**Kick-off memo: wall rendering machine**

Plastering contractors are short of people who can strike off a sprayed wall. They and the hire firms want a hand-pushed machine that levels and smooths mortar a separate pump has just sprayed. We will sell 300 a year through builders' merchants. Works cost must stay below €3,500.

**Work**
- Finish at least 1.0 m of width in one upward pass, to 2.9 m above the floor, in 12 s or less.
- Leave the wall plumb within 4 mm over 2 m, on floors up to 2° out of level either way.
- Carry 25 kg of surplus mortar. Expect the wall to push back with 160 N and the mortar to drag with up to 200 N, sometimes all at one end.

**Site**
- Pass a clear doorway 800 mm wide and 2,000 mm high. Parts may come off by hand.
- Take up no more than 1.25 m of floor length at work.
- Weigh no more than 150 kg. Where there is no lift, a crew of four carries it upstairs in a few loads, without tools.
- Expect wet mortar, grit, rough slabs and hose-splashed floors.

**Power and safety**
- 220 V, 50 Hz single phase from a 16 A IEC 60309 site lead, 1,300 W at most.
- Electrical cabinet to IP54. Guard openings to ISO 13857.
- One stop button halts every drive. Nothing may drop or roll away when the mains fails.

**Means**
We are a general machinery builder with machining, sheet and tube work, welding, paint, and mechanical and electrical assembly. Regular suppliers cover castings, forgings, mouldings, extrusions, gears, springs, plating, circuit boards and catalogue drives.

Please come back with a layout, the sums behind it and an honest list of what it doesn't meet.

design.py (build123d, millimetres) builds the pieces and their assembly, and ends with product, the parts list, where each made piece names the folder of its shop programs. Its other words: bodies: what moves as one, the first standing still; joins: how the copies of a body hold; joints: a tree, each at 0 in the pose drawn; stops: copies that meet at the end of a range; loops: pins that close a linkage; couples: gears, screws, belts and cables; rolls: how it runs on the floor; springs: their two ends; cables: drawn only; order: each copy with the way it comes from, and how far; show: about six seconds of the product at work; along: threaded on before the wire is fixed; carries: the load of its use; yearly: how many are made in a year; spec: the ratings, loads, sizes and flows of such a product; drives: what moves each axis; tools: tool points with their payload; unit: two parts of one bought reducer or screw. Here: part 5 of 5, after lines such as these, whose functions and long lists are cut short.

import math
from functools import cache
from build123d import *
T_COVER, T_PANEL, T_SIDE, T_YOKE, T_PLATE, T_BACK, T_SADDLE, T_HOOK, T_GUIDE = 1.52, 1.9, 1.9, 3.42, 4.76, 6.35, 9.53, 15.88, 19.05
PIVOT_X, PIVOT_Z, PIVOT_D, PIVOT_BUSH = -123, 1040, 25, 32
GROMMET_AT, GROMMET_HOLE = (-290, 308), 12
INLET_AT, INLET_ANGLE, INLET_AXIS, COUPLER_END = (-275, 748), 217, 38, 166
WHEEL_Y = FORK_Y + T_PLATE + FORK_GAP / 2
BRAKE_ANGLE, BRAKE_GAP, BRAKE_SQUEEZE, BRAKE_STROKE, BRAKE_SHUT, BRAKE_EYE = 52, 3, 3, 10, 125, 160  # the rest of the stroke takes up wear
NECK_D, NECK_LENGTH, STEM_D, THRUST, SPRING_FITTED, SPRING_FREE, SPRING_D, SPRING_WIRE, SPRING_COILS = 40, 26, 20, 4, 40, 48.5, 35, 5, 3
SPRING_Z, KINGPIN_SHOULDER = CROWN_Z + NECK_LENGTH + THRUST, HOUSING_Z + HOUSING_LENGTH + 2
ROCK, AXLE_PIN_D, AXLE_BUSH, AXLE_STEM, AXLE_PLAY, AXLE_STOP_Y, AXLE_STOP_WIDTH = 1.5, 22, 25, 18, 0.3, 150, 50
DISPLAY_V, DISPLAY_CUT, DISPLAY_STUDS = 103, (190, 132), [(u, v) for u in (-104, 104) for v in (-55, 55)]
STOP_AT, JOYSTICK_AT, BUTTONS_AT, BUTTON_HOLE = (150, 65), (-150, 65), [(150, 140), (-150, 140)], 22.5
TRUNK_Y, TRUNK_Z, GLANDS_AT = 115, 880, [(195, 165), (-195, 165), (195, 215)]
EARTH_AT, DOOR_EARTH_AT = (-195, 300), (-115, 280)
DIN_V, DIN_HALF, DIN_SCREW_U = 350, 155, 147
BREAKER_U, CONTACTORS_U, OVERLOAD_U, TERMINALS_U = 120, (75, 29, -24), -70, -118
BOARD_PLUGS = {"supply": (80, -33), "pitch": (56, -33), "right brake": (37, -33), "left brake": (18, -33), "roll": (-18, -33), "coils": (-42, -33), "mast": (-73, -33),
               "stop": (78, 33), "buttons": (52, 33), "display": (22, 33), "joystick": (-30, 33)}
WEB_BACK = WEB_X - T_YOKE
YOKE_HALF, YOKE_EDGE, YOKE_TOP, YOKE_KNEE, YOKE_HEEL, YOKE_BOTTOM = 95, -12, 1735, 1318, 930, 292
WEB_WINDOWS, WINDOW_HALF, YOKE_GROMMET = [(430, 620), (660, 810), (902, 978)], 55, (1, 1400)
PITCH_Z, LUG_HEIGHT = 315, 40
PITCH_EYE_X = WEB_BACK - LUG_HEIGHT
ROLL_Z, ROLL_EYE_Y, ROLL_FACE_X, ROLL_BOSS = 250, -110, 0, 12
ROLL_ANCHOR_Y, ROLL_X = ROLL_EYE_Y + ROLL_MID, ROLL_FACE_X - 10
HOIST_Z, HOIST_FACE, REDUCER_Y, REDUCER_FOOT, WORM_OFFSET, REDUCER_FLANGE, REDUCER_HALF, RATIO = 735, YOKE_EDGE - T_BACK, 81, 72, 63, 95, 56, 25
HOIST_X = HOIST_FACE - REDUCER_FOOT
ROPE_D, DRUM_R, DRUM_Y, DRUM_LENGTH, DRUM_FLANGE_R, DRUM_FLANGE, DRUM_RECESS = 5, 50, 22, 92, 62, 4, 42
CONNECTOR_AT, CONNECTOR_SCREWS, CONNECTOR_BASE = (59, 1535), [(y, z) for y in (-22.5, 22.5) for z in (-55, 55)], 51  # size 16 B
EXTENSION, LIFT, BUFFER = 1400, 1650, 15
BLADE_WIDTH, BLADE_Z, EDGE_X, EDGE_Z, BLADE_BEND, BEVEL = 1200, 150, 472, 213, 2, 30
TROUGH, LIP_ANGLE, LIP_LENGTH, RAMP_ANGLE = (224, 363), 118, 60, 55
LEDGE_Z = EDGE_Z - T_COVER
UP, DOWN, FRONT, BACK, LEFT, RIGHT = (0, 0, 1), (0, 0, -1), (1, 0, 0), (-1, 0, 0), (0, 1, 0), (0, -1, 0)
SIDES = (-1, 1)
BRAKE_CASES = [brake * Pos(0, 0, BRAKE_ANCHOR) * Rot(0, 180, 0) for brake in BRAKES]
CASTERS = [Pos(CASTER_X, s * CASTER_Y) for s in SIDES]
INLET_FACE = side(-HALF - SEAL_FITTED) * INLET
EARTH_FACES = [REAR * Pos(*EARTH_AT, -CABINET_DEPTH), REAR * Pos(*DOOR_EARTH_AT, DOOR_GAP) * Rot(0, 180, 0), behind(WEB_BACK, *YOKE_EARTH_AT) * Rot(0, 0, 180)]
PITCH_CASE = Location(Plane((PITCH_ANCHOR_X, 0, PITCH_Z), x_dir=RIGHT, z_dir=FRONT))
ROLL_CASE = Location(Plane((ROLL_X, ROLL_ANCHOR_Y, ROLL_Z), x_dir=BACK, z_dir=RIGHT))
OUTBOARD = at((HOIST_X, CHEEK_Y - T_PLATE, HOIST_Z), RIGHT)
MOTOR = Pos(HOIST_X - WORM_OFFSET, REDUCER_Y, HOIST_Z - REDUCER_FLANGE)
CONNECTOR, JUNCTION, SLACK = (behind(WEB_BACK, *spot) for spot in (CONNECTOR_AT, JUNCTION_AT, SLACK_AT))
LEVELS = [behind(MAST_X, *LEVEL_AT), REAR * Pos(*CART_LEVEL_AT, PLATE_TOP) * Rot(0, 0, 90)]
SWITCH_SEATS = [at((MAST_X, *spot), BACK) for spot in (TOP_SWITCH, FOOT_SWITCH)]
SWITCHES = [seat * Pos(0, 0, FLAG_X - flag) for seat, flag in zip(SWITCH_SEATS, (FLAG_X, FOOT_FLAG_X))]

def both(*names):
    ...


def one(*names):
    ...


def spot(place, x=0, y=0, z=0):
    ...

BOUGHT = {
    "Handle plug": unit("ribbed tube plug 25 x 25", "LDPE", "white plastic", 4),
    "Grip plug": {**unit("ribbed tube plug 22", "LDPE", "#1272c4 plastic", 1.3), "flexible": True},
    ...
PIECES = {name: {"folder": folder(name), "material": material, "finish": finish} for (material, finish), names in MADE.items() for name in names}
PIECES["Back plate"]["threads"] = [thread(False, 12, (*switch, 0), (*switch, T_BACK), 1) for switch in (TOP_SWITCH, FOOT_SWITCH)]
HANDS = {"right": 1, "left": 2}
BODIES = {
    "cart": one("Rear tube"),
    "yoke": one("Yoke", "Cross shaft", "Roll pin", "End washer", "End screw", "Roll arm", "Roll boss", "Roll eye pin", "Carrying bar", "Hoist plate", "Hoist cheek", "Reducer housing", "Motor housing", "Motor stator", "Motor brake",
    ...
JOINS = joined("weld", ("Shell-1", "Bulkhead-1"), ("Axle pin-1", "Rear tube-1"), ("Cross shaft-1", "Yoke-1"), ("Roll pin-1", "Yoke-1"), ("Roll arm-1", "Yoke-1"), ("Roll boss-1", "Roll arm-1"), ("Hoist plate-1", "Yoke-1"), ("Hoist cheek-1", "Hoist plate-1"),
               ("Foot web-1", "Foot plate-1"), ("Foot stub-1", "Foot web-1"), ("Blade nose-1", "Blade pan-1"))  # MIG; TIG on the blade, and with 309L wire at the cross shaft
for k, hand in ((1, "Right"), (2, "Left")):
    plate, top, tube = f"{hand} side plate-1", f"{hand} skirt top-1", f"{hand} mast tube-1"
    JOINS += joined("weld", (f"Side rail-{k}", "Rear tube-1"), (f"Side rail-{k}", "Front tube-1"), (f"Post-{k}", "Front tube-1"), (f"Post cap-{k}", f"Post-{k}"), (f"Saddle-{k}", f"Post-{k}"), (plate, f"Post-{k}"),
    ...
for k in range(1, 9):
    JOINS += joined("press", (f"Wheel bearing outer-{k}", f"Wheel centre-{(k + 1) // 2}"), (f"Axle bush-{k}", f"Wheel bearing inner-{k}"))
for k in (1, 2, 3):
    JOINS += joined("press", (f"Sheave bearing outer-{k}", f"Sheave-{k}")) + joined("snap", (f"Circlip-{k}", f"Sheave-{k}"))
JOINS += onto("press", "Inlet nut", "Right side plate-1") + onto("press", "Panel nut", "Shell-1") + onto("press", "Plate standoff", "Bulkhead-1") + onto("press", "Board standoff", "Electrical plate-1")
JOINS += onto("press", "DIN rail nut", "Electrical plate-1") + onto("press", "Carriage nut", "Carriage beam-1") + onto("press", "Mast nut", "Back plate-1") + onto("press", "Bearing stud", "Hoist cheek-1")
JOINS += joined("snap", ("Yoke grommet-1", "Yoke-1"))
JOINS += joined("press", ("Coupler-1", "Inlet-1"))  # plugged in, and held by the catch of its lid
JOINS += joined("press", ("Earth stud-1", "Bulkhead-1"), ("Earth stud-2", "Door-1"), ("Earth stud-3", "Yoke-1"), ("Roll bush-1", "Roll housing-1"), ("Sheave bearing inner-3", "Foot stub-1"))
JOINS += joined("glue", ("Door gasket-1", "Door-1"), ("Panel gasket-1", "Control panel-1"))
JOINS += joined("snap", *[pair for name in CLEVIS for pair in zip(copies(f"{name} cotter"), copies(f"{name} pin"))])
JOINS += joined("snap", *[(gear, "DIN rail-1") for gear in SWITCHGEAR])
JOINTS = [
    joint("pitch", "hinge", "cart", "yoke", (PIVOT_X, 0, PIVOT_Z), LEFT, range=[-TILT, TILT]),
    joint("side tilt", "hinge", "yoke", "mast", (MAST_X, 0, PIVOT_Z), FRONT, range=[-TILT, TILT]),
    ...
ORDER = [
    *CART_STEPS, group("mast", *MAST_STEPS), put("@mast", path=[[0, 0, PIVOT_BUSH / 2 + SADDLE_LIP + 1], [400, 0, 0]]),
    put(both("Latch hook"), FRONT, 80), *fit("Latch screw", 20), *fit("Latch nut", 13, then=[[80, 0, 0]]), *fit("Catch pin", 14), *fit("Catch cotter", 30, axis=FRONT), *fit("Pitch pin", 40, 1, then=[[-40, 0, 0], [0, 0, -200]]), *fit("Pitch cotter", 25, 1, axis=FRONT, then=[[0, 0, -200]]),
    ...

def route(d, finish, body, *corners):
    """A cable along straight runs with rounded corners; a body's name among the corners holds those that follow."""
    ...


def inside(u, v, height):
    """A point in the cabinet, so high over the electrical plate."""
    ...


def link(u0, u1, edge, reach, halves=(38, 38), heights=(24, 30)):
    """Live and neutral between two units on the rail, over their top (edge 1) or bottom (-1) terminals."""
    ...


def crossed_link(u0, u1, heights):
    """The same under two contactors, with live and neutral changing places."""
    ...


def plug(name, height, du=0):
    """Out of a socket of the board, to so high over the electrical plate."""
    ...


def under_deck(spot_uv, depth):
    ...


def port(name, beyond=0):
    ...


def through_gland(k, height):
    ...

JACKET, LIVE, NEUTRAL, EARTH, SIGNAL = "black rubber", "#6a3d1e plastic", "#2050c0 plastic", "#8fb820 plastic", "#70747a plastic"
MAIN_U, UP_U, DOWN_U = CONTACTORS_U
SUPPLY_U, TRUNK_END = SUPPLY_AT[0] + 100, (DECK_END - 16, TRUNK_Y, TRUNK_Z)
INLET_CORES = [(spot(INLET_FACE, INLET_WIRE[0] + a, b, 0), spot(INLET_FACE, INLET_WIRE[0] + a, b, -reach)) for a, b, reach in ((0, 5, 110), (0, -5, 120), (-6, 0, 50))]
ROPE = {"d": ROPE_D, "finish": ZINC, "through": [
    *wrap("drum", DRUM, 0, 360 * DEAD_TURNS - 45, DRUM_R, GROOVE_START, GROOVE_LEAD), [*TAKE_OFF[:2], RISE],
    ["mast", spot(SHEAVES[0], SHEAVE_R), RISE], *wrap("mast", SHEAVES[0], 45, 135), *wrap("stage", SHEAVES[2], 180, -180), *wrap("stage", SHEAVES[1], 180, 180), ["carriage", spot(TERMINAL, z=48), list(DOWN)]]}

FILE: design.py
MAINS_CABLES = [
    route(10, "#3a3e46 rubber", "cart", spot(INLET_FACE, COUPLER_END, 0, INLET_AXIS), spot(INLET_FACE, 215, 0, INLET_AXIS), (-493, -272, 472), (-525, -278, 344), (-594, -295, 217), (-700, -345, 5), (-780, -440, 5), (-860, -600, 5)),
    *[route(3, finish, "cart", *INLET_CORES[k], inside(u, 420, 24), inside(u, DIN_V + 42, 24)) for k, finish, u in ((0, LIVE, BREAKER_U + 9), (1, NEUTRAL, BREAKER_U - 9))],
    route(3, EARTH, "cart", *INLET_CORES[2], inside(180, 428, 8), inside(TERMINALS_U - 15, 428, 8), inside(TERMINALS_U - 15, DIN_V + 38, 8)),
    *link(BREAKER_U - 9, MAIN_U, -1, 60, (42, 38)), *link(MAIN_U, UP_U + 12, 1, 54), *link(UP_U - 12, DOWN_U, 1, 54),
    *link(UP_U, OVERLOAD_U - 10, -1, 62), *link(DOWN_U, OVERLOAD_U + 10, -1, 53), *link(OVERLOAD_U, TERMINALS_U + 10, 1, 54),
    *crossed_link(UP_U - 10, DOWN_U + 10, (12, 18)), *link(DOWN_U - 12, TERMINALS_U + 10, -1, 56, heights=(12, 18)),
    *[route(3, finish, "cart", inside(BREAKER_U + 9, DIN_V - 42, height), inside(BREAKER_U + 9, v, height), inside(SUPPLY_U + 7.5, v, height)) for finish, v, height in ((LIVE, 260, 8), (NEUTRAL, 250, 14))],
    route(3, EARTH, "cart", inside(TERMINALS_U - 5, DIN_V - 38, 8), inside(TERMINALS_U - 5, 283, 8), inside(145, 283, 20), inside(145, 240, 12), inside(SUPPLY_U + 7.5, 240, 12)),
    route(3, EARTH, "cart", inside(TERMINALS_U - 17, DIN_V - 38, 8), inside(TERMINALS_U - 17, 260, 8), inside(EARTH_AT[0], 245, 4), inside(EARTH_AT[0], EARTH_AT[1] - 19.5, -8)),
    route(3, EARTH, "cart", inside(TERMINALS_U - 17, DIN_V - 38, 30), inside(TERMINALS_U - 17, 290, 30), inside(TERMINALS_U - 17, 290, 65), inside(TERMINALS_U - 17, 175, 65), "door", spot(EARTH_FACES[1], 0, -105, 4), spot(EARTH_FACES[1], 0, -19.5, 2.5)),
    route(7, JACKET, "cart", inside(TERMINALS_U - 3, DIN_V + 38, 32), inside(TERMINALS_U - 3, 600, 32), (TRUNK_END[0] - 25, TRUNK_Y + 4, TRUNK_Z - 3), TRUNK_END),
]
CONTROL_CABLES = [
    route(5, SIGNAL, "cart", inside(SUPPLY_U + 7.5, 190, 10), inside(158, 190, 10), inside(158, 420, 62), *plug("supply", 62)[::-1]),
    *[route(4, SIGNAL, "cart", *plug("coils", 44 + 5 * k, 7.6 * (1 - k)), inside(u, 412, 44 + 5 * k), inside(u, DIN_V + 38, 44 + 5 * k)) for k, u in enumerate(CONTACTORS_U)],
    route(4, SIGNAL, "cart", inside(MAIN_U - 14, DIN_V + 22, 70), inside(MAIN_U - 14, 392, 70), inside(OVERLOAD_U, 392, 62), inside(OVERLOAD_U, DIN_V + 22, 62)),
    *[route(3, SIGNAL, "cart", inside(a + du, DIN_V + 38, 54 - du / 2), inside(a + du, 402, 54 - du / 2), inside(b + du, 402, 54 - du / 2), inside(b + du, DIN_V + 38, 54 - du / 2))
      for a, b, du in ((UP_U, DOWN_U, 12), (DOWN_U, UP_U, 20))],  # each coil through the other contactor's break contact
    route(6, SIGNAL, "cart", *plug("stop", 62), *under_deck(STOP_AT, 34)),
    route(4, SIGNAL, "cart", inside(MAIN_U + 14, DIN_V + 22, 70), inside(MAIN_U + 14, 410, 74), inside(150, 540, 74), *under_deck((STOP_AT[0] + 6, STOP_AT[1]), 34)),  # the stop button's second contact
    route(5, SIGNAL, "cart", *plug("display", 40, -4), inside(-100, 555, 22), spot(LEVELS[1], 60, 0, 18), spot(LEVELS[1], 18, 0, 18)),
    *[route(4, SIGNAL, "cart", *plug("buttons", 44, -3.8 * s), inside(52 - 60 * s, 575, 30), *under_deck(button, 34)) for s, button in zip(SIDES, BUTTONS_AT)],
    route(5, SIGNAL, "cart", *plug("display", 60), *under_deck((BOARD_PLUGS["display"][0], DISPLAY_V - 20), 26)),
    route(4, SIGNAL, "cart", *plug("joystick", 66), *under_deck(JOYSTICK_AT, 34)),
    *[route(5, JACKET, "cart", *plug(f"{hand} brake", 72), inside(-s * 60, 412, 94), inside(-s * 150, 412, 80), inside(-s * 195, 380, 60), *through_gland(k, 60), (GROMMET_AT[0] + 8, s * 195, GROMMET_AT[1]),
            (GROMMET_AT[0], s * 222, GROMMET_AT[1]), (GROMMET_AT[0], s * WHEEL_Y, GROMMET_AT[1]), spot(BRAKE_CASES[k], 0, 37, -16), spot(BRAKE_CASES[k], 0, 37, 14)) for k, (hand, s) in enumerate(zip(HANDS, SIDES))],
    route(5, JACKET, "cart", *plug("pitch", 68), inside(172, 430, 68), inside(195, 400, 40), *through_gland(2, 40), (-270, -120, 330), "pitch actuator", spot(PITCH_CASE, 70, 37, 30), spot(PITCH_CASE, 20, 37, 30)),
    *[route(5, JACKET, "cart", *plug(name, 50 + 8 * k), inside(-108, 480, 50 + 8 * k), inside(-108, 600, 40 + 8 * k), (TRUNK_END[0] - 25, TRUNK_Y - 4, TRUNK_Z - 4 + 6 * k), TRUNK_END) for k, name in enumerate(("mast", "roll"))],
]
CHANNEL_X = WEB_BACK - 10
MAST_CABLES = [
    route(12, JACKET, "cart", TRUNK_END, (-88, TRUNK_Y, TRUNK_Z), (-88, TRUNK_Y, 965), (-225, 100, 985), (-280, 85, 1080), "yoke", (-116, CONNECTOR_AT[0], 1314), spot(CONNECTOR, 0, -120, CONNECTOR_BASE + 48), spot(CONNECTOR, 0, -71, CONNECTOR_BASE + 48)),
    route(9, JACKET, "yoke", spot(CONNECTOR, 0, -69, 39), spot(CONNECTOR, 0, -560, 39), (4, 52, 890), (4, 52, 565), spot(MOTOR, 115, -99, -75), spot(MOTOR, 62, -99, -75)),
    route(3, EARTH, "yoke", spot(CONNECTOR, -15, -47, 15), spot(CONNECTOR, -15, -75, 15), spot(EARTH_FACES[2], 0, -38, 2.5), spot(EARTH_FACES[2], 0, -19.5, 2.5)),
    route(7, JACKET, "yoke", spot(CONNECTOR, 0, -69, 17), port("feed")),
    route(4, JACKET, "yoke", port("slack"), spot(SLACK, 0, 46, 13), spot(SLACK, 0, 30, 13)),
    route(4, JACKET, "yoke", port("top"), port("top", 20), (YOKE_GROMMET[0] + 6, -65, 1330), (YOKE_GROMMET[0], -65, YOKE_GROMMET[1]), (YOKE_GROMMET[0], -120, YOKE_GROMMET[1]), (YOKE_GROMMET[0], -104, 1560),
          "mast", (-22, -150, 1660), spot(SWITCHES[0], z=50), spot(SWITCHES[0], z=27)),
    route(5, JACKET, "yoke", port("level"), port("level", 40), (WEB_BACK - 4, 24, 1400), (WEB_BACK - 4, 24, 1620), (WEB_BACK - 4, 84, 1640), (WEB_BACK - 4, 84, 1750),
          "mast", (8, 120, 1800), spot(LEVELS[0], 0, -65, 20), spot(LEVELS[0], 0, -25, 20)),
    route(5, JACKET, "yoke", port("encoder"), port("encoder", 200), (0, -60, 905), (-60, -80, 900), (HOIST_X, -135, 840), spot(OUTBOARD, 0, 60, 52), spot(OUTBOARD, 0, 29, 52)),
    route(4, JACKET, "yoke", port("foot"), port("foot", 600), *[(CHANNEL_X + 2, YOKE_HALF - 12, z) for z in (450, ROLL_Z)], (CHANNEL_X, 50, 170),
          "mast", (-40, 90, 120), spot(SWITCH_SEATS[1], z=62), spot(SWITCHES[1], z=27)),
    route(5, JACKET, "yoke", port("roll"), port("roll", 830), (CHANNEL_X + 4, 40, 290), (CHANNEL_X + 4, 30, 235), "roll actuator", spot(ROLL_CASE, 0, 37, 150), spot(ROLL_CASE, 0, 37, 112)),
]
ROPE_PULL, SLIP_PULL, ROPE_SPEED = 1500, 1640, 293  # N and mm/s: 750 W at 1400 rpm through 25:1 at 60 %, on the drum of 100; at SLIP_PULL the reducer's clutch slips
ACTUATOR_PUSH, ACTUATOR_SPEED = 1500, 6

product = {
    "name": "Wall rendering machine",
    "yearly": 300,
    "pieces": PIECES | BOUGHT,
    "bodies": BODIES,
    "joins": JOINS,
    "joints": JOINTS,
    "stops": [{"joint": "lift", "at": 0, "between": ["Carriage beam-1", "Foot buffer-1"]}, {"joint": "lift", "at": LIFT, "between": ["Carriage beam-1", "Head buffer-1"]},
              {"joint": "extension", "at": 0, "between": ["Head plate-1", "Mast buffer-1"]}, {"joint": "extension", "at": EXTENSION, "between": ["Foot plate-1", "Mast buffer-3"]},
              *[{"joint": "rear axle", "at": s * ROCK, "between": [stop, "Rear tube-1"]} for s, stop in zip(SIDES, both("Axle stop"))]],
    "loops": [{"between": ["pitch ram", "yoke"], "at": [PITCH_EYE_X, 0, PITCH_Z], "axis": LEFT}, {"between": ["roll ram", "mast"], "at": [ROLL_X, ROLL_EYE_Y, ROLL_Z], "axis": FRONT}],
    # One rope drives both travels in turn: the carriage rises to the stage's head, and then takes the stage along. The drum turns on through the extension, and the
    #   same motor and brake move and hold it; couple and drive name the lift only
    "couples": [{"follows": "drum", "drive": "lift", "ratio": math.degrees(1 / DRUM_R), "cable": True},
                {"follows": "rotor", "drive": "drum", "ratio": RATIO, "between": ["Reducer worm-1", "Reducer wheel-1"], "unit": True}],
    "springs": [{"copy": f"Caster spring-{k}", "from": [f"{hand} caster", spot(CASTERS[k - 1], z=SPRING_Z)], "to": ["rear axle", spot(CASTERS[k - 1], z=SPRING_Z + SPRING_FITTED)]} for hand, k in HANDS.items()],
    # Toward the wall it stands on a slope of 9 degrees when empty, 4.4 with its load on the lowered blade, and 3.4 with that load at full height on the plumb mast; on over 15 the other ways.
    #   The mast is only ever driven toward the plumb, and the controller lifts the blade only when it is plumb and the cart leans less than 2.5 degrees toward the wall.
    "rolls": {"along": FRONT, "wheels": [[f"{hand} {end} wheel", f"Tyre-{k + n}"] for end, n in (("front", 0), ("rear", 2)) for hand, k in HANDS.items()]},
    "drives": [
        {"joint": "lift", "by": ["Motor stator-1", "Motor rotor-1"], "rated": ROPE_PULL, "peak": SLIP_PULL, "speed": ROPE_SPEED, "brake": True},
        *[{"joint": name, "by": one(f"{piece} actuator", f"{piece} ram"), "rated": round(ACTUATOR_PUSH * lever / 1000), "peak": round(ACTUATOR_PUSH * lever / 1000), "speed": round(math.degrees(ACTUATOR_SPEED / lever), 2), "brake": True}
          for piece, name, lever in (("Foot", "pitch", PIVOT_Z - PITCH_Z), ("Roll", "side tilt", PIVOT_Z - ROLL_Z))],
        *[{"joint": f"{hand} brake", "by": [f"Brake actuator-{k}", f"Brake ram-{k}"], "rated": 750, "peak": 750, "speed": 10, "brake": True} for hand, k in HANDS.items()],
    ],
    "tools": [{"on": "Blade pan-1", "at": [TROUGH[1], 0, BLADE_Z + T_COVER], "payload_kg": 25}],
    "carries": [{"on": ["Blade pan-1"], "newtons": 250}],
    # Rails: 220 V, 16 A from the inlet through the breaker; 24 V, 10 A from the power supply to the board (J1); 24 V for the drives, 7.5 A, through the stop button (J8);
    #   5 V, 0.5 A from the board's converter.
    # Hoist motor, 220 V, 5 A: main contactor, then the up or the down contactor. Two of their poles feed the main winding and the brake through the overload relay; the other two
    #   feed the capacitor winding, crossed at the down contactor, which reverses the motor. Four cores and earth go on by terminal block, trunk cable, connector and motor cable.
    #   Coils, 0.14 A each, on J6, with a diode and a Zener diode for a quick drop. The processor switches only their minus; their plus comes through contacts:
    #   up: stop button, joystick (J11), top switch (J7), the down contactor's break contact;
    #   down: stop button, joystick, slack-rope switch (held in by the rope), foot switch, the up contactor's break contact;
    #   main: both contacts of the stop button, the overload relay's break contact. A mechanical interlock stands between up and down.
    # Pitch actuator, 24 V, 2.5 A: bridge U3, J2, third gland. Right and left brake actuator, 1.25 A each: bridges U4 and U5, J3 and J4, first and second gland, grommets.
    # Roll actuator, 2.5 A: bridge U6, J5, trunk cable, connector, distribution box.
    # Top and foot switch (inductive, 2 from their flags), slack-rope switch, drum encoder and the mast's inclinometer (both RS-485): distribution box, connector, trunk cable, J7.
    #   The encoder stops the blade at the wall height that is set on the display, short of the ceiling; the reducer's clutch limits the pull if it meets anything before.
    #   The mast's inclinometer sits at its head, beside the stage's blocks, so that the plumb control takes out the mast's bending during a pass.
    #   Push buttons: J9. Display and the cart's inclinometer (RS-485), which gives the floor's slope and, with the mast's, both joint angles: J10.
    # The stop button opens the drives' rail, which feeds the four bridges and the three coils: the contactors drop, and the motor's spring brake falls in.
    #   Without mains, the casters' parking screws hold the cart.
    # Earth: inlet to terminal block, and from there to the supply, the cart's stud, the door's stud and, in the trunk cable, the motor and the mast.
    "cables": [ROPE, *MAINS_CABLES, *CONTROL_CABLES, *MAST_CABLES],
    "order": ORDER,
    "show": [{"move": {"roll": 300}, "seconds": 0.9},  # up to the wall
             {"move": {"right brake": BRAKE_GAP + BRAKE_SQUEEZE, "left brake": BRAKE_GAP + BRAKE_SQUEEZE, "pitch": 3, "side tilt": 3}, "seconds": 0.6},  # brakes on, and the mast seeks the plumb
             {"move": {"pitch": -2, "side tilt": -2}, "seconds": 0.6}, {"move": {"pitch": 0, "side tilt": 0}, "seconds": 0.4},
             {"move": {"lift": LIFT}, "seconds": 1.5, "steady": True}, {"move": {"extension": EXTENSION}, "seconds": 1.3, "steady": True},  # one pass strikes off the coat
             {"move": {"right brake": 0, "left brake": 0}, "seconds": 0.2}, {"move": {"roll": 260}, "seconds": 0.3},  # just clear of the coat
             {"move": {"extension": 0}, "seconds": 0.7, "steady": True}, {"move": {"lift": 0}, "seconds": 0.8, "steady": True}, {"move": {"roll": 0}, "seconds": 0.5}],  # down, and only then away
    "spec": {"size": [1100, BLADE_WIDTH, 1930], "grams": 150000, "volts": 220, "watts": 1300, "ip": 54,  # the power, and the IP number of the cabinet, are estimates
             "loads": [{"on": "Blade pan-1", "newtons": 160, "way": BACK, "at": [EDGE_X, 0, LEDGE_Z]}]},  # the wall's push on the edge
}
